We build aircraft to order for small survey offices, one customer at a time. They map quarries, farms and building sites that have no runway and often only a clearing among trees. A multicopter covers too little ground on one charge, and a hand-launched aeroplane needs room to land. They need a fixed-wing survey drone that takes off and lands vertically, then flies its survey lines on the wing with a mapping camera looking straight down.

One person unloads it from an estate car, puts it together in the field and flies it in dry weather. It is set down on short grass or gravel and picked up by its body. A hard landing should cost the customer one replaceable piece, which we can make again from our own files years later. The customer must be able to disable all drives from outside before handling it.

Our customers already own the camera and chargers for four-cell lithium packs.

| Need | Target or limit |
|---|---|
| Aircraft a year | 20 |
| Camera | 150 g; body 58 × 42 × 36 mm; lens 22 mm across, 24 mm long; two M3 holes 34 mm apart; 5 V, 3 W |
| Take-off mass, with camera | 3.3 kg |
| Battery voltage | 14.8 V |
| Time in cruise | 0.35 h (21 min) |
| Power in cruise | 200 W |
| Hover in the same flight | 2 min |
| Span / length / height | at most 2.2 / 1.7 / 0.5 m |
| Longest piece when packed | 1.4 m |
| Manoeuvre load | 4 g |
| Highest airspeed | 25 m/s, with side gusts of 5 m/s |
| Propellers above the ground at rest | at least 30 mm |

The designer's answer:

The energy comes first. Cruise takes 200 W × 0.35 h = 70 Wh, and two minutes of hover at least 22. A 6 Ah pack at 14.8 V holds only 88.8 Wh, 3 too few before any reserve, so I fit 8 Ah: 118 Wh and 790 g, already a large share of 3.3 kg. A plain quadcopter drawing about 750 W would empty that pack in 9 minutes, so the wing must do the work and hover must stay short.

**Lifting and cruising with separate motors**

Tilting rotors would save the cruise motor, but they put a loaded joint and an actuator at each tilting motor, and a stuck joint during transition loses the aircraft. I use four fixed lift rotors and one pusher. Nothing tilts.

The lift rotors need arms and the tail needs a support, so two booms, 690 mm apart, do both. The pusher turns between them behind the pod and leaves the nose to the pitot tube and battery, with the camera behind them. The lift rotors sit 320 mm ahead of and behind the centre. Their 279 mm propellers hang under the booms; the rear ones pass 18 mm behind the wing's trailing edge in plan.

The wing has 0.45 m² in a span of 1,944 mm. At a lift coefficient of 1.2 and the 4.4 kg I arrive at below, it stalls near 11 m/s. The tail has 0.085 m² about 0.82 m behind the wing's quarter chord, a tail volume of 0.66.

**Foam, plywood and tubes for twenty aircraft**

Twenty a year don't pay for moulds. The pod, wing and tailplane are routed from rigid closed-cell foam, the frame is laser-cut birch plywood, and the fittings are printed. The foam weighs 150 kg/m³, so a solid wing would come to about 1.3 kg. I rout it hollow, with a 2.5 mm top skin, no bay wider than 75 mm, and a 2 mm foam sheet to close the underside. The pod's wall is 5.5 mm over formers, with a keel and a belly rib where it lands and is held.

Bending goes into bought carbon tubes. At 4 g each wing half lifts 86 N, centred about 0.45 m out: 39 N m at the root. The main joiner carries it there, 11.92 mm outside and 10 mm inside, with a section modulus of 84 mm³. That gives 460 MPa, ignoring relief from the masses on the wing and help from the rear joiner. Good carbon tube stands about 600 MPa. The main spar ends 600 mm out, and an 8 mm tip spar carries on, tied to it by two plywood ribs 180 mm apart.

Four nylon M5 bolts hold the wing on the pod. The pod's weight lies ahead of them: taking 2.15 kg centred 119 mm ahead of the front pair, 4 g puts 84 × 215/96 = 188 N on that pair, or 7 MPa in each bolt. The root plates therefore run forward to the ends of their ribs, and epoxy fillets hang the pod's walls on the wing deck.

The belly is rounded across. Standing on it, the aircraft could roll about 10° until a wing tip touched, and a lift propeller would keep only about 23 mm. It therefore stands on skids: two runners 20 mm deep and 108 mm apart over their outer edges, printed in one piece with the bars between them. They reach 50 mm behind the centre of gravity and end 40 mm short of the lens's port. Four nylon M3 screws hold them to plywood plates glued inside the belly. Those screws shear at about 4 × 5 mm² × 40 MPa = 800 N, which puts 0.2 MPa on the plates' glue, so a runner that catches should tear off before the plates do.

**Rotors and booms**

Hover at 4.4 kg asks 10.8 N of each rotor. The ideal power is 92 W each. With 60% for the propeller and 82% for motor and controller, the four draw 750 W, or 51 A. At 6,800 rpm that is 0.22 N m per motor, 8% over its rated torque, so the heating over two minutes must be worked out and tested, and a larger motor fitted if it is too much. The 900 rpm/V motor gives 0.0106 N m/A, so the 28 A phase limit allows 0.3 N m and about 15 N. Thrust is 1.4 times weight.

The motor booms are 20 × 18 mm tube. Full thrust 272 mm beyond the front clamp screws bends the tube 0.5 mm, taking 70 GPa. Printed clamps grip it, and a dowel in each mount keeps the motor upright. The mounts are ASA, because they carry a warm motor; the saddles are PETG. Each tail boom telescopes 69 mm into the motor boom, under the rear motor's clamp.

The pusher gives 0.4 N m at its 34 A limit, roughly 20 N standing still. An aluminium cross carries it on a 4 mm plywood firewall, so its fixing screws stay reachable beside the motor.

**Control surfaces**

At 25 m/s the dynamic pressure is 383 Pa. If it acted over the whole elevator, centred a third of the chord back, the hinge would see 0.18 N m; each aileron would see 0.21. Tape hinges add up to 0.05. The servos give 0.42 and 0.53 N m at the surfaces at peak, but 0.14 and 0.18 continuously. Full deflection at top speed is therefore for short moves only. A carbon torque tube carries the central horn's turn along the thin elevator.

**Power and leads**

An 80 A slow fuse sits on the pack. The plus lead passes through a loop plug on the pod's right side, and pulling it cuts all five drives. A power board splits the supply into fused branches and measures it. With every motor at its limit the pack gives 124 A for seconds, against 240 A at 30C. The servos have their own 5 V regulator, apart from the autopilot's supply.

The lift controllers lie under the wing in the airflow. Their phase leads enter the booms through grommets, and plugs beside the saddles let a boom come away. Service loops let the wing lift 150 mm before its root plugs are pulled. The autopilot stands on four silicone dampers under an opening in the wing deck.

**Building and servicing it**

The plywood frame is slotted and glued first, with decks and electronics in it. The pod halves get the skids' plates and close round it, and the skids are screwed on from below. Ribs go on the spars, these go into the foam panels, and the skins close them. The wing bolts down under its fairing, the booms clamp beneath it, and the tail slides on to stops and is held by a keeper screw and a collar on each side. For transport the wing parts at the centre. Propellers go on after the motor test, and the arming plug goes in last.

**Check against the brief**

| Target | Verdict |
|---|---|
| 20 a year | Not shown: no piece that we make needs a mould, but the hours that one aircraft takes must be worked out |
| Camera | Met: it screws to the tray through holes 34 mm apart, its lens 9 mm inside the belly; its 3 W take 0.6 A at 5 V, on a 1 A contact |
| 3.3 kg | Missed: pieces add up to about 4.1 kg and cables 0.27, so 4.4 kg. Of that, 0.2 is the pack's excess over 6 Ah, 0.09 its ballast and 0.05 the skids with their plates. Without moulds I see no cheap cure, so the buyer must say whether 4.4 kg will do |
| 14.8 V | Met: four cells × 3.7 V, which suits the buyer's chargers |
| 200 W in cruise | Missed: at a lift-to-drag ratio of 7 and 16 m/s, 4.4 kg takes 99 W of thrust power, so about 220 W at 45%, and the electronics add 6 W. That ratio and the 45% are themselves to be tested |
| 21 min cruise and 2 min hover | Not shown: 118 Wh against 77 + 25 + 2 for the electronics = 104. That leaves 12%, less than the usual fifth, and the transitions still draw on it at 79 A. Their energy must be worked out, and a full flight must show what is left |
| 2.2 / 1.7 / 0.5 m | Met: 1.94 / 1.53 / 0.45 m |
| 1.4 m packed | Met: a boom is 1,209 mm; the right one comes off only once its antenna tie is cut |
| One person, in the field | Not shown: with the booms off, it takes four wing bolts, twelve screws, ten of them threadlocked, and a new antenna tie. Fastenings for daily use must replace the threadlocked ones, and one person must try it |
| 4 g | To be tested: tubes and bolts hold on paper, with 460 MPa in the joiner and 188 N on the front bolts; the foam's bonds need a load test |
| 25 m/s, 5 m/s gusts | To be tested: the servos exceed their continuous torque at full throw, so the autopilot must limit the throw at speed, or stronger servos be fitted. The side gust's load on fins and booms is still to be worked out |
| 30 mm under propellers | Met standing level: 57 mm at the pusher, more at the lift rotors. Met on paper on rough ground: with a wing tip down, at roughly 12° of roll, the ground runs from a runner's edge to that tip, which stands 189 mm over the runners' plane and 917 mm further out. A lift propeller's tip, 125 mm over that plane and 430 mm out from the edge, keeps (125 − 189 × 430/917) × cos 12° = 36 mm, to be measured with a tip down. Missed with the tail down: the aircraft then tips about 11° over the runners' rear ends, and the pusher's propeller, 203 mm behind them, keeps only (57 − 203 × 174/872) × cos 11° = 16 mm. On level ground the weight, 50 mm ahead of those ends, lifts the tail again; on a slope the aircraft must be set down nose downhill. The miss stays open: the runners must reach further back, or the tail get a support of its own |
| Drives disabled from outside | Met electrically: the loop plug breaks the plus lead. But a hand from the right reaches it only 75 mm ahead of the rear lift propeller's circle, so the socket must move clear of the propellers |
| One replaceable piece after a hard landing | Missed for the pod: its halves are glued round the frame, so a broken belly means a repair or a new pod. The skids are one piece that unscrews, but they must also be the first thing to break, and the load at which they do so is still to be worked out |

The dense foam is the price of having no moulds. It costs mass, and with it flight time, and the thin walls dent more easily than a thick moulded shell. Balance also needs care: sliding the pack 20 mm moves the centre of gravity only 790 × 20/4,400 = 4 mm, so some aircraft may need ballast of their own. All of them carry some for the pack's 200 g over a 6 Ah one, 375 mm ahead. Left alone, these would move the centre 200 × 375/4,300 = 17 mm forward, and the front lift motors would hover about 12% over their rated torque. It takes 200 × 375/852 = 88 g at 852 mm behind: a steel ring of 44 g glued into each boom's rear end, with room for the elevator's lead. The pack stands 53 mm high, and the fuse on it ends 6 mm below the hatch.

The skids in the model below are drawn for clearance and have no weak section yet. Its release waits for the changes and tests in the table and for these three steps:

1. Work out where and at what load the skids break, so that they stand a normal landing and give way before the belly, and drop-test them on a pod.
2. Check the first aircraft's balance and the lift motors' heat in a two-minute hover, then fly the full time and see what is left in the pack.
3. Get the buyer's answer on 4.4 kg and 226 W.

design.py (build123d, millimetres) builds the pieces and their assembly, and ends with product, the parts list, where each made piece names the folder of its shop programs. Its other words: bodies: what moves as one, the first standing still; joins: how the copies of a body hold; joints: a tree, each at 0 in the pose drawn; holds_by: the pair that keeps a setting, or hand, or load; loops: pins that close a linkage; cables: drawn only; order: each copy with the way it comes from, and how far; show: about six seconds of the product at work; comes_out: pulls right out; yearly: how many are made in a year; spec: the ratings, loads, sizes and flows of such a product; drives: what moves each axis; tools: tool points with their payload; balances: it walks, flies, swims or balances. Part 1 of 4:

FILE: design.py
"""Twin-boom electric quadplane for survey work: x to the right wing, y forward, z up from the ground under the skids."""
import functools
import math
from bisect import bisect
from itertools import accumulate

from build123d import *


# ---- Axes
SIDES = {"Right": 1, "Left": -1}
BOOM_X, BOOM_Z = 345, 180
LIFT_Y = 320
ROTORS = {"front right": (1, 1, 89), "rear right": (1, -1, 94), "front left": (-1, 1, -15), "rear left": (-1, -1, 58)}  # side, end, blade angle
PUSHER_Z, PUSHER_ANGLE = 210, 23
THROW = 20  # ailerons and elevator, each way

# ---- Stock, fits and fasteners
PLY, FIREWALL_T, NUT_PLATE_T = 3, 4, 6  # birch plywood
GLUE = 0.05  # bond line against foam, which gives
PLAY = 0.2  # in routed grooves and pockets
SEAT = 0.15  # on each side of what goes into a printed or laser-cut seat
CORNER = 3  # inside corners of routed pockets
M3_CLEAR, M5_CLEAR = 3.4, 5.5
INSERT_D, INSERT_L = 4, 5  # heat-set insert M3
TEE_M3, TEE_M5 = (3, 4.2, 10, 1, 2.8), (5, 6.5, 17, 1.2, 8.8)  # thread, barrel, flange, its thickness, barrel's length
SPACER_D, SPACER_BORE, SPACER_L = 6, 3.2, 10
MAGNET_D, MAGNET_T = 6, 3
SEMS_D, SEMS_T = 7, 0.5  # captive washer of an M3 screw

# ---- Pod: y, half width, belly, back, height of the widest line, fullness above and below it
POD_ROWS = [(-206, 55, 120, 259, 160, 2.7, 3.2), (-160, 67, 92, 258, 134, 2.4, 3.3), (-100, 78, 53, 255, 104, 2.1, 3.4),
            (-30, 83, 20, 251, 88, 2.1, 3.4), (60, 85, 20, 243, 82, 2.2, 3.4), (170, 85, 20, 227, 80, 2.3, 3.2),
            (290, 84, 20, 207, 80, 2.4, 3.0), (400, 75, 22, 181, 80, 2.3, 2.7), (480, 56, 31, 149, 80, 2.2, 2.4),
            (525, 33, 49, 116, 80, 2.0, 2.2), (543, 12, 68, 92, 80, 2.0, 2.0)]  # the belly is flat from 35 behind the centre of gravity
POD_REAR, POD_NOSE = POD_ROWS[0][0], POD_ROWS[-1][0]
POD_EDGE, NOSE_EDGE = 7, 3
POD_WALL, ROOM_EDGE, ROOM_NOSE = 5.5, 11, 520
FIREWALL_Y = POD_REAR + 6
MOTOR_WELL_D = 58
VENT_W, VENT_H, VENT_Z = 78, 26, 150
INLET_W, INLET_H, INLET_Z = 34, 18, 62  # cooling air
PITOT_D, PITOT_Z, PITOT_OUT = 6, 80, 55
CAMERA_Y, CAMERA_PORT_D = 178, 40
CUT_R = 9  # corners of the wing seat
WING_SEAT = (-172, 91)
HATCH_REAR, HATCH_FRONT, HATCH_Z, HATCH_LEAN, HATCH_R = 228, 470, 120, 10, 14
COVER_WALL, FAIRING_WALL, COVER_GAP = 1.0, 0.9, 0.4
NOTCH_W, NOTCH_L = 22, 24  # takes a fingertip
HATCH_PEG_X, HATCH_PEG_D, HATCH_PEG_L = 50, 5, 5
TONGUE_W, TONGUE_T, TONGUE_L, TONGUE_Z = 20, 2, 7, 131
SILL_Y, SILL_W, MAGNET_X, CROSSBAR_H = 254, 22, 60, 16
ARMING_Y, ARMING_Z, ARMING_X = -105, 100, 89
BRACKET_W, BRACKET_H, BRACKET_UP = 18, 48, 8
SHANK_W, SHANK_H, SHANK_X = 13.9, 25, 62  # the bracket goes on through the wall, along the rear former
SKID_X, SKID_W, SKID_H, SKID_BAR_W, SKID_BAR_T = 51.5, 5, 20, 12, 3  # two runners, and the bars between them
SKID_SIDE = [(-60, 2 * SKID_H), (-50, GLUE), (100, GLUE), (130, 2 * SKID_H)]  # a runner's side view (y, z), which the belly trims
SKID_PLATE, SKID_PLATE_AT, SKID_PLATE_Z, SKID_PITCH = (26, 76), (20, 52), SKID_H + 5, 52  # inside the belly, between belly rib and main former

# ---- Plywood frame
REAR_FORMER_Y, MAIN_FORMER_Y, NOSE_FORMER_Y = -95, 97, 474  # front faces
SILL_FORMER_Y, BELLY_RIB_Y = SILL_Y - 5, 10
KEEL_H, BELLY_RIB_TOP = 12, 95
FORMER_RIM, TAB = 10, 16
DECK_FRONT, DECK_TAB_X, SILL_TAB_X = 150, 24, 34
AVIONICS_Z, AVIONICS_W = 100, 76
TRAY_Z, TRAY_W = 50, 66
WING_BOLT_X, WING_BOLT_SEAT, BOLT_WELL_D, POST_D, POST_HOLE_D = 21, 30, 11, 9, 10
NUT_PLATE_W, DRIVER_HOLE_D = 24, 5

# ---- Wing: a flat-bottomed section, in fractions of the chord from the leading edge
WING_Z = 202
ROOT_LE, ROOT_CHORD, TIP_LE, TIP_CHORD = 88, 250, 43, 190
KINK_X, OUTER_SPAN, DROOP, TIP_RAKE = 395, 577, 1.3, 8
FOIL_BACK = [(0, 0.028), (0.012, 0.052), (0.05, 0.079), (0.1, 0.096), (0.2, 0.113), (0.3, 0.117), (0.4, 0.114), (0.5, 0.105), (0.6, 0.092), (0.7, 0.073)]
FOIL_TAIL, FOIL_FLAT = 0.008, 0.06  # trailing edge's thickness; where the flat underside begins
TOP_SKIN, SKIN_T = 2.5, 2
BAY_FRONT, BAY_REAR, INNER_BAY_REAR, LEDGE = 0.085, 0.69, 0.85, 0.02  # hollow part of the chord, and the skin's ledge round it
INNER_BAYS = [(6, 60), (64, 124), (128, 188), (192, 236), (240, 314), (318, 388)]  # none is wider than 30 x the top skin
OUTER_BAYS = [(12, 70), (74, 134), (138, 195), (199, 268), (272, 341), (345, 415), (419, 488), (492, 562)]
SERVO_BAY, SERVO_BAY_REAR = 2, -16  # this bay stops short of the servo's block
MAIN_SPAR = (14, 12, 15, 11)  # outside, bore, y, height over the underside
REAR_SPAR = (10, 8, -66, 10)
TIP_SPAR = (8, 6, -5, 9.5)
MAIN_SPAR_L, REAR_SPAR_L, TIP_SPAR_FROM, TIP_SPAR_L = 600, 415, 10, 500
SPLICE_X, SPLICE_Y = (OUTER_BAYS[0][0] + GLUE, OUTER_BAYS[SERVO_BAY][1] - GLUE - PLY), (-12.5, 30)  # inboard faces of the splice ribs; their ends
JOINER_L, REAR_JOINER_L, TUBE_PLAY = 400, 240, 0.08
PLATE_W, PLATE_L, ROOT_PLATE_X, BOLT_Y = 48, 116, 33, 48  # hardpoints
ROOT_PLATE_NOSE = 8  # the root plate runs on to the ribs' front ends, since the pod hangs on the front bolts
RIB_TABS = (15, -30)
LANE_Y, LANE_W, LANE_Z, LANE_H = -17, 36, 11, 10  # the leads' way along the wing
RISER_X = 30  # where the leads leave the root
LEAD_SLOT, LEAD_SLOT_AT = (16, 30), (79, -13)  # from the controllers into the wing
ROOT_TAPE, LEAD_TAPE = (66, 132, -40, 50), (206, 268, -14, 54)  # over the leads under the wing: x from and to, y from and to
TAPE_FOOT, TAPE_RISE, CLOTH_T = 10, 4, 0.2
ANTENNA_HOLE, ANTENNA_TIE_Y = (302, -47), -132
BAY_COVER, BAY_COVER_AT = (86, 38), (240, -43)  # under the radios
AILERON_HINGE, AILERON_END, END_GAP = 0.75, 525, 3
HINGE_GAP, HINGE_BEVEL, TAPE_W, TAPE_T = 1, 32, 18, 0.05
AILERON_LINK_X = 178
BEACON_X, BEACON_Y, BEACON_L, BEACON_W, BEACON_TOP = -487, -70, 76, 30, 30

# ---- Booms and their clamps
BOOM_D, BOOM_BORE, BOOM_FRONT, BOOM_REAR = 20, 18, 338, -365
TAIL_BOOM_BORE, TAIL_BOOM_FRONT, TAIL_END = 17, -296, -871
BALLAST_BORE, BALLAST_L = 10, 38  # the elevator's lead passes through
CLAMP_PLAY, CLAMP_GAP, CLAMP_X = 0.1, 1, 14.5  # the gap stays open, so the screws squeeze the tube: 8 N m of grip at 0.2 N m each
CLAMP_W, CLAMP_L, CLAMP_Y, CLAMP_WALL, EAR_T = 38, 36, 11.5, 3.5, 6.5
MOUNT_H, MOUNT_FLOOR = 16, 3.5
SADDLE_H, SADDLE_W, SADDLE_WALL, SADDLE_NOSE, CAP_L = WING_Z - BOOM_Z, 24, 1.8, 86, 16
BOOM_INLETS, BOOM_OUTLET, GROMMET_D, GROMMET_BORE = (14, -20), LIFT_Y - 36, 10, 7
GROMMET_LIP = 2
PIN_D, PIN_L, MOUNT_PIN_L, PIN_Z = 3, 10, 6, 8  # dowels clock the boom in its saddle and each motor on the boom
AIRWAY_W, AIRWAY_H = 5, 3  # from the cooling holes in a motor's base
TIE_W, WHIP_D = 3.6, 1.6
STAY_Y, STAY_W, STAY_REACH, STAY_T, STAY_FOOT = 66, 11, 52, 3.4, 10
STAY_PAD = (14, 28, STAY_T)  # each foot's face against the wing

# ---- Tail
STAB_Z, STAB_T, STAB_LE, STAB_CREST, TAIL_TE, TAIL_TE_T = 174, 9, -765, -810, -922, 2.2
ELEVATOR_Y, ELEVATOR_HALF, ELEVATOR_TE_HALF, ELEVATOR_LINK_X = -869, 265, 246, 8
STAB_HALF, TENON_X, TENON_REAR = 333, 268, -853
TAIL_SPAR = (6, 4, -778, 3.2)
HINGE_SPAR = (4, 3, -848.5, 2.1)
TORQUE_TUBE, TORQUE_TUBE_L = (4, 3, ELEVATOR_Y - 6.5, 2), 520  # at 25 m/s the elevator's ends follow 94% of the horn's angle
TAIL_SCREW_AT = [(x, y) for x in (325, 277) for y in (-792, -842)]
LEAD_SLIT_Y, LEAD_SLIT_W, LEAD_SLIT_DEEP = -820, 3, 3
SOCKET_WALL, SLEEVE_D, SLEEVE_FRONT, SLIT = 1.0, 21, -745, 1.8
COLLAR_L, COLLAR_WALL, COLLAR_SCREW, COLLAR_EARS = 10, 2, 16, 12
SLEEVE_BORE, COLLAR_BORE, COLLAR_GAP = 18.1, 21.2, 4.4  # taking up both plays closes 2.1 of the gap
STOP_BORE, STOP_L = 16, 2  # the lip that the boom's end meets
KEEPER_Y, KEEPER_BOSS_D, KEEPER_SEAT = -812, 8, 15  # a screw whose tip stands in a hole of the boom
COLLAR_TURN = {1: 90, -1: 180}  # the right lug points down, the left outboard
FIN_CANT, FIN_ROOT, FIN_CORE_T, FIN_SKIN_T = 7, 12, 3, 1.5
FIN_OUTLINE = [(-758, FIN_ROOT), (-757, 62), (-792, 272), (-874, 272), (-927, 37), (-872, FIN_ROOT)]  # y, height over the boom's axis
FIN_ROD_Y, FIN_ROD_D, FIN_ROD_L = -822, 3, 230
FIN_BOSS_L = 14  # between the cheeks, round the rod
FIN_WEB, FIN_RIBS = 9, (110, 185)
CHEEK_L, CHEEK_H = 66, 31

# ---- Outrunners: stack, height to the bell's face, to the propeller's seat, hub thickness, spinner nut's length
LIFT_MOTOR, PUSHER_MOTOR = (12, 26, 34, 8, 25), (20, 40, 45, 10, 13)
MOTOR_D, MOTOR_BASE_T, STUD_D, STUD_L = 35, 5, 6, 8
MOTOR_HOLES = [(9.5, 0), (-9.5, 0), (0, 12.5), (0, -12.5)]  # the standard 19 x 25 M3 pattern
STATOR_D, TEETH, POLES, BEARING_TUBE_D = 28, 12, 14, 12
SHAFT_D, BEARING_D, BEARING_W, BEARING_Z = 4, 9, 4, 2  # bearing 684ZZ
HUB_D, WASHER_T, SPINNER_D = 16, 1.6, 14
LIFT_PROP, PUSHER_PROP = (279, 119), (305, 152)  # diameter and pitch: 11 x 4.7 and 12 x 6 inch
BLADE = [(0.04, 0.07, 0.5), (0.14, 0.11, 0.28), (0.28, 0.19, 0.14), (0.42, 0.215, 0.11), (0.6, 0.19, 0.1), (0.8, 0.135, 0.1), (0.95, 0.085, 0.11), (1, 0.04, 0.18)]  # place and chord in radii, thickness in chords
CROSS_T, CROSS_PITCH, CROSS_ARM = 3, 34, 8

# ---- Micro servos and linkages
SERVO_L, SERVO_W, SERVO_UP, SERVO_DOWN, SERVO_AXIS = 22.8, 12.2, 6.8, 15.9, 6.1
SERVO_EARS, SERVO_EAR_T, SERVO_BOSS, SPLINE_D = 32.3, 2.5, 4, 4.8
ARM_PLANE, ARM_T, ARM_HOLES = 14.2, 1.6, {"aileron": 16, "elevator": 10}
ROD_D, ROD_HOLE, ROD_L, ROD_ENGAGED = 2, 1.6, 55, 6  # M2; ROD_L from pin to pin
CLEVIS_L, CLEVIS_W, CLEVIS_SLOT, CLEVIS_THROAT, CLEVIS_PIN_D = 17, 4.6, 2, 8, 1.5
HORN_H, HORN_T, HORN_FOOT, HORN_PEGS, PEG_D = 14, 1.8, (14, 18, 1.2), (-11, -18), 3

# ---- Electrics
BATTERY, BATTERY_Y, STRAP_W, STRAP_PITCH = (48, 150, 53), 375, 16, 70
LIFT_ESC, LIFT_ESC_X, LIFT_ESC_Y, LIFT_ESC_PITCH = (54, 24, 8), 163, 10, 28  # a pair under each inner panel
PUSHER_ESC, PUSHER_ESC_Y = (30, 60, 11), -145
BOARD_W, BOARD_T, BOARD_HOLES, BOARD_HOLE_D, BOARD_Y, STANDOFF_H = 72, 1.6, 61, 3.2, -40, 10
BOARD_Z = AVIONICS_Z + PLY + STANDOFF_H
XT30, XT60, XT90 = (10.2, 5.2, 18, 5), (15.6, 8.2, 24, 7.2), (21, 10, 30, 11)  # mated plugs: width, thickness, length, pin pitch
MR30, SIGNAL_PLUG, TAIL_PLUG = (13.3, 5.2, 21, 3.5), (22, 5.5, 18, 2), (8, 3, 26, 2.54)
SOCKET_SHARE, XT90_NOSE, XT90_WALL, XT90_PIN_D = 0.6, 10, 1.2, 4.5  # the socket's part of a pair's length; how far a plug goes in
XT90_SOCKET_L = SOCKET_SHARE * XT90[2]
XT30_HOLE, XT60_HOLE, XT90_HOLE, XT_TAIL = 1.8, 4.5, 5.5, 3  # for the sockets' solder tails
ROOT_PLUG_Y, SIGNAL_PLUG_AT = {1: -4, -1: -18}, (26.5, -30.5)  # in each root plate: front and rear motor, signals
BOOM_PLUG_X, BOOM_PLUG_Y = 272, 20  # under the wing, beside each saddle
LIFT_PLUGS = {(side, end): (30 * side, -10 + 7 * end) for side, end, _ in ROTORS.values()}  # on the board
BATTERY_PLUG, PUSHER_PLUG, LOGIC_PLUG, REGULATOR_PLUG = (2, 1), (0, -29), (-12, 31), (19, 31)
AUTOPILOT, AUTOPILOT_Y, DAMPER_PITCH, DAMPER_H = (29, 44, 14.5), 19, 30.5, 8
DAMPER_D, DAMPER_NECK, DAMPER_LIP, DAMPER_WALL = 10, 5, 1.3, 0.8
GH_SOCKET, GH_PITCH, GH_Y, OUTPUT_Y = (10.75, 4.25), (13, 7), 10, -16  # six-way JST-GH
REGULATOR, REGULATOR_Y = (28, 16, 8), 53
USB, USB_AT = (12, 6, 12), (-30, 4)  # in the sill
AUTOPILOT_Z = AVIONICS_Z + 2 * PLY + DAMPER_H
PAD_T = 2  # foam tape under the autopilot
GPS, GPS_Y = (32, 32, 10), 124
RADIO, RADIO_AT = (36, 20, 8), (262, -47)
RECEIVER, RECEIVER_AT = (30, 14, 6), (218, -48)
AIRSPEED, AIRSPEED_Y = (20, 16, 9), 226
CAMERA, CAMERA_LENS, CAMERA_SCREW_X = (58, 42, 36), (22, 24), 17  # a driver reaches its screws through the belly's port
FUSE, FUSE_X = (12, 41, 8), 4  # MIDI size
TAIL_PLUG_X = 280
LOW = (Align.CENTER, Align.CENTER, Align.MIN)
HIGH = (Align.CENTER, Align.CENTER, Align.MAX)


def across(x):
    """A sketch plane with y and z, looking along the span."""
    return Plane.YZ.offset(x)


def station(y):
    """A sketch plane with x and z; it extrudes aft."""
    return Plane.XZ.offset(-y)


def square(pitch_x, pitch_y):
    return [(i * pitch_x / 2, j * pitch_y / 2) for j in (1, -1) for i in (1, -1)]


# ---------------------------------------------------------------- Pod
@functools.cache
def pod_lines(wall):
    """Close rows at even steps on fair curves through POD_ROWS, set in by the wall."""
    pairs = list(zip(POD_ROWS, POD_ROWS[1:]))
    steps = [math.hypot(b[0] - a[0], b[1] - a[1]) for a, b in pairs]
    rates = [[(v - u) / h for u, v in zip(a, b)] for (a, b), h in zip(pairs, steps)]
    slopes = [rates[0], *([2 * p * q / (p + q) if p * q > 0 else 0 for p, q in zip(a, b)] for a, b in zip(rates, rates[1:])), rates[-1]]
    rows = []
    for k, h in enumerate(steps):
        for t in (i / round(4 * h) for i in range(round(4 * h))):
            rows.append([(1 + 2 * t) * (1 - t) ** 2 * a + t * (1 - t) ** 2 * h * p + t * t * (3 - 2 * t) * b + t * t * (t - 1) * h * q
                         for a, b, p, q in zip(*pairs[k], slopes[k], slopes[k + 1])])
    rows.append(POD_ROWS[-1])
    return [(a[0], *(a[i] + way * wall * math.hypot(1, (b[i] - a[i]) / (b[0] - a[0])) for i, way in ((1, -1), (2, 1), (3, -1))), *a[4:])
            for a, b in zip(rows, [*rows[1:], rows[-2]])]


def pod_row(y, wall):
    rows = pod_lines(wall)
    k = min(max(bisect(rows, y, key=lambda row: row[0]), 1), len(rows) - 1)
    t = (y - rows[k - 1][0]) / (rows[k][0] - rows[k - 1][0])
    return tuple(a + t * (b - a) for a, b in zip(rows[k - 1], rows[k]))


def room_half_width(y, z):
    _, half, belly, back, mid, above, below = pod_row(y, POD_WALL + GLUE)
    high, power = (back - mid, above) if z > mid else (mid - belly, below)
    return half * (1 - (abs(z - mid) / high) ** power) ** (1 / power)


def pod_flank(row, side=1):
    """One side of a section, from the keel up to the spine."""
    y, half, belly, back, mid, above, below = row
    fine = []
    for turn in (math.pi * (k / 800 - 0.5) for k in range(801)):
        high, power = (back - mid, above) if turn > 0 else (belly - mid, below)
        fine.append(Vector(side * half * round(math.cos(turn), 12) ** (2 / power), y, mid + high * abs(math.sin(turn)) ** (2 / power)))
    run = [0, *accumulate((b - a).length for a, b in zip(fine, fine[1:]))]
    spots = [(bisect(run, run[-1] * k / 16) - 1, run[-1] * k / 16) for k in range(1, 16)]
    points = [fine[0], *(fine[i] + (fine[i + 1] - fine[i]) * ((s - run[i]) / (run[i + 1] - run[i])) for i, s in spots), fine[-1]]
    return Edge.make_spline(points, [Vector(way * side * run[-1] / 16, 0, 0) for way in (1, -1)], parameters=list(range(17)), scale=False)


def pod_loft(rows, whole=False):
    return Solid.make_loft([Wire([pod_flank(row), pod_flank(row, -1) if whole else Edge.make_line((0, row[0], row[3]), (0, row[0], row[2]))]) for row in rows])


@functools.cache
def pod_body(wall=0.0, rear=POD_REAR + POD_EDGE, nose=POD_NOSE - NOSE_EDGE, whole=False):
    """The pod's lofted form between its rounded ends: the right half, or both."""
    rows = [row for row in pod_lines(wall) if rear <= row[0] <= nose]
    return pod_loft([pod_row(rear, wall), *(rows[round(k * (len(rows) - 1) / 29)] for k in range(1, 29)), pod_row(nose, wall)], whole)


def pod_end(wall, y, radius):
    """The rounded end at y; the radius is negative at the nose."""
    rows = []
    for turn in (math.radians(15 * k) for k in range(7)):
        at, half, belly, back, *shape = pod_row(y + radius * (1 - math.sin(turn)), wall)
        inset = abs(radius) * (1 - math.cos(turn))
        rows.append((at, half - inset, belly + inset, back - inset, *shape))
    return pod_loft(rows)


@functools.cache
def pod_form(inside):
    """The right half's outside, or the room in it."""
    wall, rear, nose, rear_r, nose_r = (POD_WALL, FIREWALL_Y, ROOM_NOSE, ROOM_EDGE, ROOM_EDGE) if inside else (0.0, POD_REAR, POD_NOSE, POD_EDGE, NOSE_EDGE)
    lofts = (pod_end(wall, rear, rear_r), pod_body(wall, rear + rear_r, nose - nose_r), pod_end(wall, nose, -nose_r))
    skin = [face for solid in lofts for face in solid.faces() if face.center().X > 1 and not face.is_planar]
    skin += [lofts[0].faces().sort_by(Axis.Y)[0], lofts[2].faces().sort_by(Axis.Y)[-1]]
    seam = Wire([edge for face in skin for edge in face.edges() if abs((edge @ 0.5).X) < 0.001])
    return Solid(Shell([*skin, Face(seam)]))


def wing_seat(gap=0.0):
    """Side view of the notch for the wing."""
    with BuildSketch() as seat:
        with Locations((sum(WING_SEAT) / 2, WING_Z + 50)):
            RectangleRounded(WING_SEAT[1] - WING_SEAT[0] - 2 * gap, 100 - 2 * gap, CUT_R - gap)
    return seat.sketch


def hatch_opening(gap=0.0, lift=0.0):
    """Side view of the hatch."""
    with BuildSketch() as opening:
        Polygon((HATCH_REAR + gap, HATCH_Z + lift), (HATCH_FRONT - gap, HATCH_Z + lift), (HATCH_FRONT - gap, HATCH_Z + 130),
                (HATCH_REAR + gap - 130 * math.tan(math.radians(HATCH_LEAN)), HATCH_Z + 130), align=None)
        fillet(opening.vertices(), HATCH_R)
    return opening.sketch


# Openings on the seam: centre, direction, length, width, height
POD_PORTS = {"motor well": ((0, POD_REAR - 1, PUSHER_Z), (0, 1, 0), 18, MOTOR_WELL_D, MOTOR_WELL_D),
             "vent": ((0, POD_REAR - 1, VENT_Z), (0, 1, 0), 18, VENT_W, VENT_H),
             "air inlet": ((0, POD_NOSE + 1, INLET_Z), (0, -1, 0), 58, INLET_W, INLET_H),
             "pitot seat": ((0, POD_NOSE + 1, PITOT_Z), (0, -1, 0), 28, PITOT_D + PLAY, PITOT_D + PLAY),
             "camera port": ((0, CAMERA_Y, SKID_H - 1), (0, 0, 1), 12, CAMERA_PORT_D, CAMERA_PORT_D)}


def arming_window(play=PLAY):
    with BuildSketch() as window:
        with Locations((ARMING_Y, ARMING_Z)):
            RectangleRounded(SHANK_W + play, SHANK_H + play, CORNER)
    return window.sketch


@functools.cache
def pod_half():
    with BuildPart() as half:
        add(pod_form(False))
        add(pod_form(True), mode=Mode.SUBTRACT)
        for cut in (wing_seat(), hatch_opening()):
            extrude(across(-1) * cut, 100, dir=(1, 0, 0), mode=Mode.SUBTRACT)
        for centre, way, length, width, height in POD_PORTS.values():
            with BuildSketch(Plane(centre, (-1, 0, 0), way)):
                SlotOverall(width, height) if width > height else Circle(width / 2)
            extrude(amount=length, mode=Mode.SUBTRACT)
        with BuildSketch(Plane.XY.offset(SKID_PLATE_Z)):  # a flat seat for the skids' plate
            with Locations(SKID_PLATE_AT):
                RectangleRounded(SKID_PLATE[0] + PLAY, SKID_PLATE[1] + PLAY, CORNER)
        extrude(amount=10, mode=Mode.SUBTRACT)
        with Locations(*[(SKID_PLATE_AT[0], SKID_PLATE_AT[1] + end * SKID_PITCH / 2, SKID_H) for end in (1, -1)]):
            Cylinder(M3_CLEAR / 2, 30, mode=Mode.SUBTRACT)
    return half.part


def make_right_pod_half():
    with BuildPart() as half:
        add(pod_half())
        extrude(across(0) * arming_window(), ARMING_X, mode=Mode.SUBTRACT)
    return half.part


def make_left_pod_half():
    return mirror(pod_half(), Plane.YZ)


def make_hatch():
    notch = (0, HATCH_REAR - 18, HATCH_Z + 60)
    with BuildPart() as hoop:  # a thick band where the finger pulls
        with Locations(notch):
            Box(200, 40, 60, align=LOW)
        add(pod_body(3 * COVER_WALL, nose=ROOM_NOSE, whole=True), mode=Mode.SUBTRACT)
    with BuildPart() as hollow:
        extrude(across(0) * hatch_opening(COVER_GAP + COVER_WALL, COVER_WALL), 100, both=True)
        add(pod_body(COVER_WALL, nose=ROOM_NOSE, whole=True), mode=Mode.INTERSECT)
        with BuildSketch(Plane(notch)):
            SlotOverall(2 * NOTCH_L + 6, NOTCH_W + 6, rotation=90)
        extrude(amount=60, mode=Mode.SUBTRACT)  # the rim runs on round the finger notch
        add(hoop.part, mode=Mode.SUBTRACT)
    with BuildPart() as throat:  # leaves a rim that lies on the foam, and a front wall
        with Locations((0, HATCH_FRONT - HATCH_R - 2, HATCH_Z - 5)):
            Box(200, 280, 140, align=(Align.CENTER, Align.MAX, Align.MIN))
        add(pod_body(POD_WALL, nose=ROOM_NOSE, whole=True), mode=Mode.INTERSECT)
    with BuildPart() as hatch:
        extrude(across(0) * hatch_opening(COVER_GAP), 100, both=True)
        add(pod_body(whole=True), mode=Mode.INTERSECT)
        add(hollow.part, mode=Mode.SUBTRACT)
        add(throat.part, mode=Mode.SUBTRACT)
        with Locations(*[(side * (MAGNET_X + 2.5), SILL_Y, HATCH_Z) for side in (1, -1)]):
            Box(33, MAGNET_D + 5, MAGNET_T + 1, align=LOW)
        with Locations(*[(side * HATCH_PEG_X, SILL_Y, HATCH_Z - HATCH_PEG_L) for side in (1, -1)]):
            Cone(HATCH_PEG_D / 4, HATCH_PEG_D / 2, HATCH_PEG_L - 1, align=LOW)  # tapered pegs centre it in the sill
        with Locations(*[(side * HATCH_PEG_X, SILL_Y, HATCH_Z) for side in (1, -1)]):
            Cylinder(HATCH_PEG_D / 2, 1, align=HIGH)
        with Locations(*[(side * MAGNET_X, SILL_Y, HATCH_Z) for side in (1, -1)]):
            Cylinder(MAGNET_D / 2 + SEAT, MAGNET_T, align=LOW, mode=Mode.SUBTRACT)
        with BuildSketch(across(0)):  # tongue, with a lead-in
            with Locations((HATCH_FRONT, TONGUE_Z)):
                Polygon((-1.2, 0), (TONGUE_L, 0), (TONGUE_L, 1), (TONGUE_L - 2, TONGUE_T), (-1.2, TONGUE_T), align=None)
        extrude(amount=TONGUE_W / 2, both=True)
        with BuildSketch(Plane(notch)):
            SlotOverall(2 * NOTCH_L, NOTCH_W, rotation=90)
        extrude(amount=60, mode=Mode.SUBTRACT)  # finger notch
    return hatch.part


def make_wing_fairing():
    """Closes the pod's back over the wing; its posts carry the bolts' force down to the root plates"""
    bolts = square(2 * WING_BOLT_X, 2 * BOLT_Y)
    with BuildPart() as hollow:
        add(pod_body(FAIRING_WALL, nose=ROOM_NOSE, whole=True))
        with Locations(*[(x, y, WING_Z + WING_BOLT_SEAT - 2) for x, y in bolts]):
            Cylinder(BOLT_WELL_D / 2 + 1.5, 40, align=LOW, mode=Mode.SUBTRACT)
        with Locations(*[(side * WING_BOLT_X, 0, WING_Z + WING_BOLT_SEAT - 1) for side in (1, -1)]):
            Box(FAIRING_WALL, 2 * ROOT_CHORD, 40, align=LOW, mode=Mode.SUBTRACT)  # two ribs, and a bulkhead at each end
        with Locations((0, WING_SEAT[0] + 3, WING_Z), (0, WING_SEAT[1] - 1.5, WING_Z)):
            Box(200, FAIRING_WALL, 80, align=LOW, mode=Mode.SUBTRACT)
    with BuildPart() as fairing:
        with BuildSketch(across(0)):
            add(wing_seat(COVER_GAP))
            with Locations((0, WING_Z + 0.1)):
                add(airfoil(ROOT_LE + COVER_GAP, ROOT_CHORD + 2 * COVER_GAP), mode=Mode.SUBTRACT)
            with Locations((ROOT_LE, WING_Z)):
                Rectangle(60, 16, mode=Mode.SUBTRACT)  # it lifts off past the leading edge
        extrude(amount=100, both=True)
        add(pod_body(whole=True), mode=Mode.INTERSECT)
        add(hollow.part, mode=Mode.SUBTRACT)
        with Locations(*[(x, y, WING_Z + WING_BOLT_SEAT) for x, y in bolts]):
            Cylinder(POST_D / 2, WING_BOLT_SEAT - PLY, align=HIGH)
            Cylinder(BOLT_WELL_D / 2, 40, align=LOW, mode=Mode.SUBTRACT)
            Cylinder(M5_CLEAR / 2, 80, mode=Mode.SUBTRACT)
    return fairing.part


def make_skids():
    """Two runners and two bars in one piece, cut to the belly's form; the runners pass under belly rib and main former."""
    with BuildPart() as skids:
        for x in (SKID_X, -SKID_X):
            with BuildSketch(across(x)):
                Polygon(*SKID_SIDE, align=None)
            extrude(amount=SKID_W / 2, both=True)
        with Locations(*[(0, SKID_PLATE_AT[1] + end * SKID_PITCH / 2, SKID_H - SKID_BAR_T) for end in (1, -1)]):
            Box(2 * SKID_X, SKID_BAR_W, 18, align=LOW)
        add(pod_body(whole=True), mode=Mode.SUBTRACT)
        with Locations(*[(side * SKID_PLATE_AT[0], SKID_PLATE_AT[1] + end * SKID_PITCH / 2, SKID_H) for side in (1, -1) for end in (1, -1)]):
            Cylinder(M3_CLEAR / 2, 30, mode=Mode.SUBTRACT)
    return skids.part


def make_arming_bracket():
    """Holds an XT90 socket over its whole length, on a shoulder; the shank hands the force of plugging to the rear former."""
    with BuildPart() as bracket:
        with BuildSketch(across(ARMING_X)):
            with Locations((ARMING_Y, ARMING_Z + BRACKET_UP)):
                RectangleRounded(BRACKET_W, BRACKET_H, 2)
        extrude(amount=-25)
        add(pod_body(), mode=Mode.SUBTRACT)
        extrude(across(SHANK_X) * arming_window(0), ARMING_X - SHANK_X)
        for margin, depth in ((SEAT, XT90_SOCKET_L), (-1.5, ARMING_X - SHANK_X)):  # the socket's seat, the leads' way
            with BuildSketch(across(ARMING_X)):
                with Locations((ARMING_Y, ARMING_Z)):
                    Rectangle(XT90[1] + 2 * margin, XT90[0] + 2 * margin)
            extrude(amount=-depth, mode=Mode.SUBTRACT)
    return bracket.part


# ---------------------------------------------------------------- Plywood frame
def former_outline(y, inset=0.0, thickness=PLY):
    """The room's section where a former with its front face at y is tightest."""
    front, rear = (pod_row(at, POD_WALL + GLUE) for at in (y, y - thickness))
    shape = min(front, rear, key=lambda row: row[1])[4:]
    row = (0, min(front[1], rear[1]) - inset, max(front[2], rear[2]) + inset, min(front[3], rear[3]) - inset, *shape)
    face = Plane.XZ.to_local_coords(Face(Wire([pod_flank(row), pod_flank(row, -1)])))
    return face if face.normal_at().Z > 0 else -face


def slots(*places):
    """Mortises for tabs that lie along x."""
    with BuildSketch() as cut:
        with Locations(*places):
            Rectangle(TAB + 2 * SEAT, PLY + 2 * SEAT)
    return cut.sketch


def room_floor(y):
    return pod_row(y, POD_WALL + GLUE)[2]


def keel_lap(y):
    """Height at which the keel and the former with its front face at y are halved into each other."""
    return room_floor(y - PLY) + FORMER_RIM / 2


def wing_former(y, tray):
    top = WING_Z - PLY
    with BuildSketch() as windows:
        add(former_outline(y, FORMER_RIM))
        with Locations((0, top - FORMER_RIM + 50)):
            Rectangle(200, 100, mode=Mode.SUBTRACT)
        with Locations((0, AVIONICS_Z + PLY / 2)):
            Rectangle(200, FORMER_RIM + PLY, mode=Mode.SUBTRACT)
        if tray:
            Rectangle(2 * TAB, 2 * (TRAY_Z + FORMER_RIM), mode=Mode.SUBTRACT)
    with BuildPart() as former:
        with BuildSketch():
            add(former_outline(y))
            with Locations((0, top + 50)):
                Rectangle(200, 100, mode=Mode.SUBTRACT)
            with Locations((DECK_TAB_X, top), (-DECK_TAB_X, top)):
                Rectangle(TAB, 2 * PLY - PLAY)
            add(windows.sketch, mode=Mode.SUBTRACT)
            add(slots(*[(x, AVIONICS_Z + PLY / 2) for x in (DECK_TAB_X, -DECK_TAB_X)]), mode=Mode.SUBTRACT)
            with Locations(*[(x, top - NUT_PLATE_T / 2) for x in (DECK_TAB_X, -DECK_TAB_X)]):
                Rectangle(TAB / 2 + 2 * SEAT, NUT_PLATE_T + 2 * SEAT, mode=Mode.SUBTRACT)  # the nut plate's tenons
            Rectangle(PLY + 2 * SEAT, 2 * keel_lap(y), mode=Mode.SUBTRACT)
            if tray:
                add(slots((0, TRAY_Z + PLY / 2)), mode=Mode.SUBTRACT)
        extrude(amount=PLY)
    return former.part


def make_rear_former():
    return wing_former(REAR_FORMER_Y, tray=False)


def make_main_former():
    return wing_former(MAIN_FORMER_Y, tray=True)


def make_keel():
    """Backs the belly's seam where the aircraft lands and is held, and hands that load to the formers."""
    rear = REAR_FORMER_Y - PLY
    floor = [(y, room_floor(y) + GLUE) for y in (rear + (MAIN_FORMER_Y - rear) * k / 12 for k in range(13))]
    with BuildPart() as keel:
        with BuildSketch():
            with BuildLine():
                low, high = Spline(*floor), Spline(*[(y, z + KEEL_H) for y, z in floor])
                for end in (0, 1):
                    Line(low @ end, high @ end)
            make_face()
            with Locations(*[(y - PLY / 2, keel_lap(y)) for y in (REAR_FORMER_Y, BELLY_RIB_Y, MAIN_FORMER_Y)]):
                Rectangle(PLY + 2 * SEAT, KEEL_H, align=(Align.CENTER, Align.MIN), mode=Mode.SUBTRACT)
        extrude(amount=PLY)
    return keel.part


def make_belly_rib():
    """Holds the pod's shape against the hand's grip."""
    with BuildPart() as rib:
        with BuildSketch():
            add(former_outline(BELLY_RIB_Y))
            add(former_outline(BELLY_RIB_Y, FORMER_RIM), mode=Mode.SUBTRACT)
            Rectangle(200, 2 * BELLY_RIB_TOP, mode=Mode.INTERSECT)
            Rectangle(PLY + 2 * SEAT, 2 * keel_lap(BELLY_RIB_Y), mode=Mode.SUBTRACT)
        extrude(amount=PLY)
    return rib.part


def make_skid_plate():
    """Holds two of the skids' nuts inside the belly."""
    with BuildPart() as plate:
        with BuildSketch():
            RectangleRounded(*SKID_PLATE, CORNER)
            with Locations((0, SKID_PITCH / 2), (0, -SKID_PITCH / 2)):
                Circle(TEE_M3[1] / 2, mode=Mode.SUBTRACT)
        extrude(amount=PLY)
    return plate.part


def make_sill_former():
    """Its crossbar carries the sill and the battery's socket: 14 MPa under a push of 50 N."""
    top = HATCH_Z - PLY
    with BuildSketch() as window:
        add(former_outline(SILL_FORMER_Y, FORMER_RIM))
        Rectangle(200, 2 * (top - CROSSBAR_H), mode=Mode.INTERSECT)
        Rectangle(TRAY_W, 2 * TRAY_Z, mode=Mode.SUBTRACT)  # the tray lies on this step
    with BuildPart() as former:
        with BuildSketch():
            add(former_outline(SILL_FORMER_Y))
            add(window.sketch, mode=Mode.SUBTRACT)
            Rectangle(200, 2 * top, mode=Mode.INTERSECT)
            with Locations((SILL_TAB_X, top), (-SILL_TAB_X, top)):
                Rectangle(TAB, 2 * PLY - PLAY)
        extrude(amount=PLY)
    return former.part


def make_hatch_sill():
    front, rear = (room_half_width(SILL_Y + end * SILL_W / 2, HATCH_Z) for end in (1, -1))
    with BuildPart() as sill:
        with BuildSketch():
            Polygon((-rear, -SILL_W / 2), (rear, -SILL_W / 2), (front, SILL_W / 2), (-front, SILL_W / 2), align=None)
            add(slots(*[(side * SILL_TAB_X, SILL_FORMER_Y - PLY / 2 - SILL_Y) for side in (1, -1)]), mode=Mode.SUBTRACT)
            for x, d in ((MAGNET_X, MAGNET_D + 2 * SEAT), (HATCH_PEG_X, HATCH_PEG_D + 2 * PLAY)):
                with GridLocations(2 * x, 0, 2, 1):
                    Circle(d / 2, mode=Mode.SUBTRACT)
            Rectangle(XT90[0] + 2 * SEAT, XT90[1] + 2 * SEAT, mode=Mode.SUBTRACT)  # takes the battery's XT90 socket
            with Locations(USB_AT):
                Rectangle(USB[0] + 2 * SEAT, USB[1] + 2 * SEAT, mode=Mode.SUBTRACT)
        extrude(amount=PLY)
    return sill.part


def make_nose_former():
    with BuildPart() as former:
        with BuildSketch():
            add(former_outline(NOSE_FORMER_Y))
            with Locations((0, PITOT_Z + 8)):
                RectangleRounded(72, 58, 22, mode=Mode.SUBTRACT)  # air and the pitot hoses
            add(slots((0, TRAY_Z + PLY / 2)), mode=Mode.SUBTRACT)
            with Locations((0, TONGUE_Z + TONGUE_T + COVER_GAP)):
                Rectangle(TONGUE_W + 2 * COVER_GAP, TONGUE_T + 3, align=(Align.CENTER, Align.MAX), mode=Mode.SUBTRACT)
        extrude(amount=PLY)
    return former.part


def make_firewall():
    with BuildPart() as firewall:
        with BuildSketch():
            add(former_outline(FIREWALL_Y, ROOM_EDGE, 0))
            Rectangle(200, 2 * VENT_Z + VENT_H + 4, mode=Mode.SUBTRACT)
            with Locations((0, PUSHER_Z)):
                Circle(5, mode=Mode.SUBTRACT)
                with Locations(*MOTOR_HOLES):
                    Circle(SEMS_D / 2 + PLAY, mode=Mode.SUBTRACT)  # heads of the motor's screws
                Rectangle(2 * MOTOR_HOLES[0][0], SEMS_D + 2 * PLAY, mode=Mode.SUBTRACT)
                with GridLocations(CROSS_PITCH, CROSS_PITCH, 2, 2):
                    Circle(TEE_M3[1] / 2, mode=Mode.SUBTRACT)
            with Locations(*[(side * (DECK_TAB_X + TAB), WING_Z - PLY / 2) for side in (1, -1)]):
                Rectangle(2 * TAB, PLY + 2 * SEAT, mode=Mode.SUBTRACT)
        extrude(amount=FIREWALL_T)
    return firewall.part


def make_wing_deck():
    """Ties firewall and formers together; the wing lies on it. A fillet of epoxy along each edge hangs the pod's wall on it, beside the bolts."""
    edge = [(room_half_width(y, WING_Z) - PLAY, y) for y in range(FIREWALL_Y + 10, DECK_FRONT + 1, 34)]
    prong = [(DECK_TAB_X + 12, FIREWALL_Y + 1), (DECK_TAB_X + PLAY, FIREWALL_Y + 1), (DECK_TAB_X + PLAY, FIREWALL_Y + FIREWALL_T), (0, FIREWALL_Y + FIREWALL_T)]
    with BuildPart() as deck:
        with BuildSketch():
            with BuildLine():
                Polyline(*prong[::-1], edge[0])
                Spline(*edge)
                Line(edge[-1], (0, DECK_FRONT))
                mirror(about=Plane.YZ)
            make_face()
            RectangleRounded(2 * RISER_X + 18, 2 * BOLT_Y - 20, 5, mode=Mode.SUBTRACT)  # the root plugs hang through it; with the wing off, a hand reaches the autopilot
            with Locations((0, BOLT_Y + 25)):
                RectangleRounded(2 * RISER_X + 12, 28, 8, mode=Mode.SUBTRACT)
            with Locations(*[(side * (PUSHER_ESC[0] / 2 + 11), PUSHER_ESC_Y) for side in (1, -1)]):
                RectangleRounded(22, 76, 8, mode=Mode.SUBTRACT)
            with Locations(*[(side * (GPS[0] / 2 + 8), GPS_Y) for side in (1, -1)]):
                RectangleRounded(14, GPS[1], 5, mode=Mode.SUBTRACT)
            with Locations((0, (REAR_FORMER_Y - BOLT_Y - NUT_PLATE_W / 2) / 2)):
                RectangleRounded(26, 26, 5, mode=Mode.SUBTRACT)
            with GridLocations(2 * WING_BOLT_X, 2 * BOLT_Y, 2, 2):
                Circle(TEE_M5[1] / 2 + SEAT, mode=Mode.SUBTRACT)
            with Locations(*[(side * BOARD_HOLES / 2, BOARD_Y - BOARD_HOLES / 2) for side in (1, -1)]):
                Circle(DRIVER_HOLE_D / 2, mode=Mode.SUBTRACT)  # a driver reaches the board's rear screws
            add(slots(*[(x, y - PLY / 2) for x in (DECK_TAB_X, -DECK_TAB_X) for y in (REAR_FORMER_Y, MAIN_FORMER_Y)]), mode=Mode.SUBTRACT)
        extrude(amount=PLY)
    return deck.part


def nut_plate(reach):
    """Holds two of the wing's nuts under the deck; its tenons hook through the former that stands so far away."""
    with BuildPart() as plate:
        with BuildSketch():
            SlotCenterToCenter(2 * WING_BOLT_X, NUT_PLATE_W)
            with GridLocations(2 * DECK_TAB_X, 0, 2, 1):
                Rectangle(TAB / 2, reach + PLY, align=(Align.CENTER, Align.MIN))
            with GridLocations(2 * WING_BOLT_X, 0, 2, 1):
                Rectangle(2 * (DECK_TAB_X - WING_BOLT_X) + TAB / 2, reach, align=(Align.CENTER, Align.MIN))
                Circle(TEE_M5[1] / 2, mode=Mode.SUBTRACT)
        extrude(amount=NUT_PLATE_T)
    return plate.part


def make_front_nut_plate():
    return nut_plate(MAIN_FORMER_Y - PLY - BOLT_Y)


def make_rear_nut_plate():
    return nut_plate(-REAR_FORMER_Y - BOLT_Y)


def make_avionics_deck():
    length = MAIN_FORMER_Y - PLY - REAR_FORMER_Y
    with BuildPart() as deck:
        with BuildSketch():
            with Locations((0, REAR_FORMER_Y + length / 2)):
                Rectangle(AVIONICS_W, length)
                with GridLocations(2 * DECK_TAB_X, length, 2, 2):
                    Rectangle(TAB, 2 * PLY)
            for y, pitch, hole in ((BOARD_Y, BOARD_HOLES, M3_CLEAR), (AUTOPILOT_Y, DAMPER_PITCH, DAMPER_NECK)):
                with Locations((0, y)):
                    RectangleRounded(pitch - 13, pitch + 6, 6, mode=Mode.SUBTRACT)
                    with GridLocations(pitch, pitch, 2, 2):
                        Circle(hole / 2, mode=Mode.SUBTRACT)
            with Locations((0, REGULATOR_Y + 22)):
                RectangleRounded(AVIONICS_W - 2 * FORMER_RIM, 24, 6, mode=Mode.SUBTRACT)
        extrude(amount=PLY)
    return deck.part


def make_autopilot_plate():
    with BuildPart() as plate:
        with BuildSketch():
            RectangleRounded(DAMPER_PITCH + 11, AUTOPILOT[1] + 2, 4)
            with GridLocations(DAMPER_PITCH, DAMPER_PITCH, 2, 2):  # the standard 30.5 square
                Circle(DAMPER_NECK / 2, mode=Mode.SUBTRACT)
        extrude(amount=PLY)
    return plate.part


def make_battery_tray():
    front = NOSE_FORMER_Y - PLY
    with BuildPart() as tray:
        with BuildSketch():
            Polygon((-TRAY_W / 2, MAIN_FORMER_Y), (TRAY_W / 2, MAIN_FORMER_Y), (TRAY_W / 2, front - 25), (TAB, front), (-TAB, front), (-TRAY_W / 2, front - 25), align=None)
            with Locations((0, MAIN_FORMER_Y), (0, front)):
                Rectangle(TAB, 2 * PLY)
            with Locations((0, CAMERA_Y)):
                Circle(CAMERA_LENS[0] / 2 + 0.5, mode=Mode.SUBTRACT)
                with GridLocations(2 * CAMERA_SCREW_X, 0, 2, 1):
                    Circle(M3_CLEAR / 2, mode=Mode.SUBTRACT)
            with Locations((0, BATTERY_Y)):
                with GridLocations(BATTERY[0] + PLY, STRAP_PITCH, 2, 2):
                    Rectangle(PLY, STRAP_W + 2, mode=Mode.SUBTRACT)
                with Locations(*[(0, k * STRAP_PITCH / 2) for k in (1, -1, -3)]):
                    SlotOverall(56, 30, rotation=90, mode=Mode.SUBTRACT)
            with Locations((0, (MAIN_FORMER_Y + CAMERA_Y - CAMERA[1] / 2) / 2)):
                RectangleRounded(TRAY_W - 26, 42, 8, mode=Mode.SUBTRACT)
        extrude(amount=PLY)
    return tray.part


def make_cross_mount():
    with BuildPart() as cross:
        with BuildSketch():
            Circle(MOTOR_D / 2)
            for angle in (45, -45):
                SlotCenterToCenter(CROSS_PITCH * math.sqrt(2), CROSS_ARM, rotation=angle)
            Circle(BEARING_D / 2, mode=Mode.SUBTRACT)
            with Locations(*MOTOR_HOLES, *square(CROSS_PITCH, CROSS_PITCH)):
                Circle(M3_CLEAR / 2, mode=Mode.SUBTRACT)
        extrude(amount=CROSS_T)
    return cross.part


# ---------------------------------------------------------------- Wing: z = 0 is the underside; an outer panel's x counts from the kink
def foil_curves(le, chord):
    """The curved back and chin of a section, both from the leading edge, as (y, z)."""
    back = [Vector(le - f * chord, h * chord) for f, h in FOIL_BACK]
    flat = Vector(le - FOIL_FLAT * chord, 0)
    return (Edge.make_spline(back, [Vector(0, 1), (Vector(le - chord, FOIL_TAIL * chord) - back[-1]).normalized()], scale=False),
            Edge.make_bezier(back[0], Vector(le, 0), flat))


def airfoil(le, chord):
    back, chin = foil_curves(le, chord)
    with BuildSketch() as foil:
        with BuildLine():
            add([back, chin])
            Polyline(back @ 1, (le - chord, FOIL_TAIL * chord), (le - chord, 0), chin @ 1)
        make_face()
    return foil.sketch


def taper(x):
    """Leading edge and chord of an outer panel."""
    return ROOT_LE + (TIP_LE - ROOT_LE) * x / OUTER_SPAN, ROOT_CHORD + (TIP_CHORD - ROOT_CHORD) * x / OUTER_SPAN


def chord_y(x, fraction):
    le, chord = taper(x)
    return le - fraction * chord


AFT_SLOPE = (FOIL_BACK[-1][1] - FOIL_TAIL) / (1 - FOIL_BACK[-1][0])
AILERON_Y = chord_y(0, AILERON_HINGE)


def aft_top(x, y):
    """Height of the flat rear part of the wing's back."""
    return FOIL_TAIL * taper(x)[1] + AFT_SLOPE * (y - chord_y(x, 1))


def strip(x0, x1, front, rear, tapered):
    """Plan of the wing between two ribs and two fractions of the chord."""
    with BuildSketch() as plan:
        Polygon(*[(x, chord_y(x * tapered, f)) for x, f in ((x0, rear), (x1, rear), (x1, front), (x0, front))], align=None)
    return plan.sketch


def bays(tapered):
    with BuildSketch() as plan:
        for x0, x1 in OUTER_BAYS if tapered else INNER_BAYS:
            add(strip(x0, x1, BAY_FRONT, BAY_REAR if tapered else INNER_BAY_REAR, tapered))
        if tapered:
            x0, x1 = OUTER_BAYS[SERVO_BAY]
            with Locations((x0 - 1, SERVO_BAY_REAR)):
                Rectangle(x1 - x0 + 2, 100, align=(Align.MIN, Align.MAX), mode=Mode.SUBTRACT)
        fillet(plan.vertices(), CORNER)
    return plan.sketch


def rebate(x0, x1, tapered):
    return strip(x0, x1, BAY_FRONT - LEDGE, (BAY_REAR if tapered else INNER_BAY_REAR) + LEDGE, tapered)


def groove(spar, x0, x1):
    """A round-ended groove from the underside for a tube."""
    d, _, y, z = spar
    with BuildPart() as cut:
        with BuildSketch(across(x0)):
            with Locations((y, z - 15)):
                SlotCenterToCenter(30, d + PLAY, rotation=90)
        extrude(amount=x1 - x0)
    return cut.part


def lane(x0, x1):
    with BuildSketch() as plan:
        with Locations(((x0 + x1) / 2, LANE_Y)):
            RectangleRounded(x1 - x0, LANE_W, CORNER)
    return plan.sketch


def servo_reach(rise):
    """How far ahead of its hinge a servo lies, when the pushrod rises so much."""
    return math.sqrt(ROD_L ** 2 - rise ** 2)


def servo_pocket(x, y, shaft, case):
    """Plan of a servo on its side, its arm at x, y; shaft and case: the ways that output and long end point."""
    ears_x, middle = x - shaft * ARM_PLANE, y + case * (SERVO_L / 2 - SERVO_AXIS)
    with BuildSketch() as plan:
        with Locations((ears_x, middle)):
            RectangleRounded(2 * (SERVO_DOWN + CORNER), SERVO_L + PLAY, CORNER)
        with Locations((ears_x + shaft * SERVO_EAR_T / 2, middle)):
            SlotOverall(SERVO_EARS + 2, 2 * CORNER, rotation=90)
        with Locations((x, y)):
            SlotOverall(24, 2 * CORNER, rotation=90)  # the arm's swing
    return plan.sketch


AILERON_DEPTH = aft_top(AILERON_LINK_X, AILERON_Y)
AILERON_RISE = SERVO_W / 2 - ARM_HOLES["aileron"] + HORN_H + GLUE
AILERON_SERVO_Y = AILERON_Y + servo_reach(AILERON_RISE)
AILERON_LEAD_Y = AILERON_SERVO_Y + 5
INNER_LANE, OUTER_LANE = (RISER_X, KINK_X + 10), (-10, 30)


@functools.cache
def make_right_inner_core():
    with BuildPart() as hollow:
        extrude(Pos(0, 0, -TOP_SKIN) * (across(0) * airfoil(ROOT_LE, ROOT_CHORD)), KINK_X, dir=(1, 0, 0))
        extrude(bays(False), 40, mode=Mode.INTERSECT)
    with BuildPart() as core:
        extrude(across(0) * airfoil(ROOT_LE, ROOT_CHORD), KINK_X, dir=(1, 0, 0))
        extrude(rebate(0, KINK_X, False), SKIN_T, mode=Mode.SUBTRACT)
        add(hollow.part, mode=Mode.SUBTRACT)
        for spar in (MAIN_SPAR, REAR_SPAR):
            add(groove(spar, 0, KINK_X), mode=Mode.SUBTRACT)
        extrude(lane(*INNER_LANE), LANE_Z + LANE_H / 2, mode=Mode.SUBTRACT)
        with Locations((WING_BOLT_X, BOLT_Y), (WING_BOLT_X, -BOLT_Y)):
            Hole(POST_HOLE_D / 2)
    return core.part


def make_left_inner_core():
    return mirror(make_right_inner_core(), Plane.YZ)


@functools.cache
def outer_form():
    with BuildPart() as form:
        loft([across(x) * airfoil(*taper(x)) for x in (-5, OUTER_SPAN + 5)], ruled=True)
    return form.part


def outer_plan():
    """The outer panel from above, a little full at both edges: raked tip, cut-out for the aileron."""
    notch = (AILERON_END + END_GAP, AILERON_Y + HINGE_GAP / 2)
    rear = chord_y(0, 1) - 5
    with BuildSketch() as plan:
        Polygon((-3, notch[1]), notch, (notch[0], rear), (OUTER_SPAN, rear), (OUTER_SPAN - TIP_RAKE, ROOT_LE + 5), (-3, ROOT_LE + 5), align=None)
        fillet(plan.vertices().sort_by_distance(notch)[0], CORNER)
    return plan.sketch


def aileron_servo_pocket():
    with BuildSketch() as plan:
        add(servo_pocket(AILERON_LINK_X, AILERON_SERVO_Y, 1, 1))
        with Locations(*[(x, AILERON_LEAD_Y) for x, _ in OUTER_BAYS[1:SERVO_BAY + 1]]):
            SlotOverall(30, 2 * CORNER)  # the servo's lead, through each rib on its way to the lane
    return plan.sketch

@functools.cache
def make_right_outer_core():
    with BuildPart() as hollow:
        add(Pos(0, 0, -TOP_SKIN) * outer_form())
        extrude(bays(True), 40, mode=Mode.INTERSECT)
    with BuildPart() as core:
        add(outer_form())
        extrude(outer_plan(), 40, both=True, mode=Mode.INTERSECT)
        split(bisect_by=Plane.YZ.rotated((0, -DROOP, 0)))  # the mitre at the kink
        extrude(rebate(-5, OUTER_SPAN + 5, True), SKIN_T, mode=Mode.SUBTRACT)
        add(hollow.part, mode=Mode.SUBTRACT)
        for spar, length in ((MAIN_SPAR, MAIN_SPAR_L), (REAR_SPAR, REAR_SPAR_L)):
            add(Rot(0, -DROOP, 0) * groove(spar, -5, length - KINK_X + 2), mode=Mode.SUBTRACT)
        add(groove(TIP_SPAR, TIP_SPAR_FROM, TIP_SPAR_FROM + TIP_SPAR_L), mode=Mode.SUBTRACT)
        extrude(lane(*OUTER_LANE), LANE_Z + LANE_H / 2, mode=Mode.SUBTRACT)
        extrude(aileron_servo_pocket(), SERVO_W + PLAY, mode=Mode.SUBTRACT)
    return core.part


def make_left_outer_core():
    return mirror(make_right_outer_core(), Plane.YZ)


def make_inner_skin():
    """Closes the bays and covers the spars; turned over, it serves the left wing."""
    with BuildPart() as skin:
        with BuildSketch():
            add(rebate(0, KINK_X, False))
            offset(amount=-PLAY / 2, kind=Kind.INTERSECTION)
            with Locations((ROOT_PLATE_X, 0), (ROOT_PLATE_X, ROOT_PLATE_NOSE), (BOOM_X, 0)):
                Rectangle(PLATE_W + PLAY, PLATE_L + PLAY, mode=Mode.SUBTRACT)
            with Locations(ANTENNA_HOLE):
                Circle(4, mode=Mode.SUBTRACT)  # antennas on the right, a drain on the left
            add(bay_opening(SEAT), mode=Mode.SUBTRACT)
            with Locations(LEAD_SLOT_AT):
                RectangleRounded(*LEAD_SLOT, CORNER, mode=Mode.SUBTRACT)
        extrude(amount=SKIN_T)
    return skin.part


def bay_opening(margin):
    with BuildSketch() as opening:
        with Locations(BAY_COVER_AT):
            RectangleRounded(BAY_COVER[0] + 2 * margin, BAY_COVER[1] + 2 * margin, CORNER)
    return opening.sketch


def make_bay_cover():
    with BuildPart() as cover:
        extrude(bay_opening(0), SKIN_T)
    return cover.part


def make_cover_tape():
    with BuildPart() as tape:
        extrude(bay_opening(TAPE_W / 2) - bay_opening(-TAPE_W / 2), -TAPE_T)
    return tape.part


def cloth_tape(x0, x1, rear, front):
    """Stuck to the wing's underside along both edges, with leads between; the origin is its middle."""
    half = (front - rear) / 2
    run = [(half, 0), (half - TAPE_FOOT, 0), (half - TAPE_FOOT - TAPE_RISE, -TAPE_RISE)]
    run += [(-y, z) for y, z in run[::-1]]
    with BuildPart() as tape:
        with BuildSketch(across(0)):
            Polygon(*run, *[(y, z - CLOTH_T) for y, z in run[::-1]], align=None)
        extrude(amount=(x1 - x0) / 2, both=True)
    return tape.part


def make_root_tape():
    return cloth_tape(*ROOT_TAPE)


def make_lead_tape():
    return cloth_tape(*LEAD_TAPE)


def make_outer_skin():
    with BuildPart() as skin:
        with BuildSketch():
            add(rebate(0, OUTER_SPAN, True))
            add(outer_plan(), mode=Mode.INTERSECT)
            offset(amount=-PLAY / 2, kind=Kind.INTERSECTION)
            add(servo_pocket(AILERON_LINK_X, AILERON_SERVO_Y, 1, 1), mode=Mode.SUBTRACT)
        extrude(amount=SKIN_T)
    return skin.part


def make_wing_rib():
    """Hands the load of a root or boom plate to both spars"""
    front, rear = chord_y(0, BAY_FRONT) - GLUE, chord_y(0, BAY_REAR) + GLUE
    with BuildPart() as rib:
        with BuildSketch():
            with Locations((0, -TOP_SKIN - GLUE)):
                add(airfoil(ROOT_LE, ROOT_CHORD))
            with Locations((rear, PLY)):
                Rectangle(front - rear, 40, align=Align.MIN, mode=Mode.INTERSECT)
            with Locations(*[(y, PLY) for y in RIB_TABS]):
                Rectangle(TAB, 2 * PLY)
            for d, _, y, z in (MAIN_SPAR, REAR_SPAR):
                with Locations((y, z)):
                    Circle(d / 2 + SEAT, mode=Mode.SUBTRACT)
            with Locations((LANE_Y, LANE_Z + 1)):
                RectangleRounded(LANE_W, LANE_H, CORNER, mode=Mode.SUBTRACT)
            with Locations((front - 22, LANE_Z + 2)):
                SlotOverall(24, LANE_H, mode=Mode.SUBTRACT)  # lightening hole
        extrude(amount=PLY)
    return rib.part


def splice_rib(x):
    """Ties the tip spar to the main spar."""
    lift = (x + PLY / 2) * math.tan(math.radians(DROOP))
    with BuildPart() as rib:
        with BuildSketch():
            with Locations((0, -TOP_SKIN - GLUE)):
                add(airfoil(*taper(x + PLY)))
            with Locations((SPLICE_Y[0], SKIN_T + GLUE)):
                Rectangle(SPLICE_Y[1] - SPLICE_Y[0], 40, align=Align.MIN, mode=Mode.INTERSECT)
            for (d, _, y, z), up in ((MAIN_SPAR, lift), (TIP_SPAR, 0)):
                with Locations((y, z + up)):
                    Circle(d / 2 + SEAT, mode=Mode.SUBTRACT)
        extrude(amount=PLY)
    return rib.part


def make_inner_splice_rib():
    return splice_rib(SPLICE_X[0])


def make_outer_splice_rib():
    return splice_rib(SPLICE_X[1])


def hardpoint():
    with BuildSketch() as plate:
        Rectangle(PLATE_W, PLATE_L)
        with Locations(*[(side * PLATE_W / 2, y) for side in (1, -1) for y in RIB_TABS]):
            Rectangle(2 * PLY, TAB + 2 * SEAT, mode=Mode.SUBTRACT)
    return plate.sketch
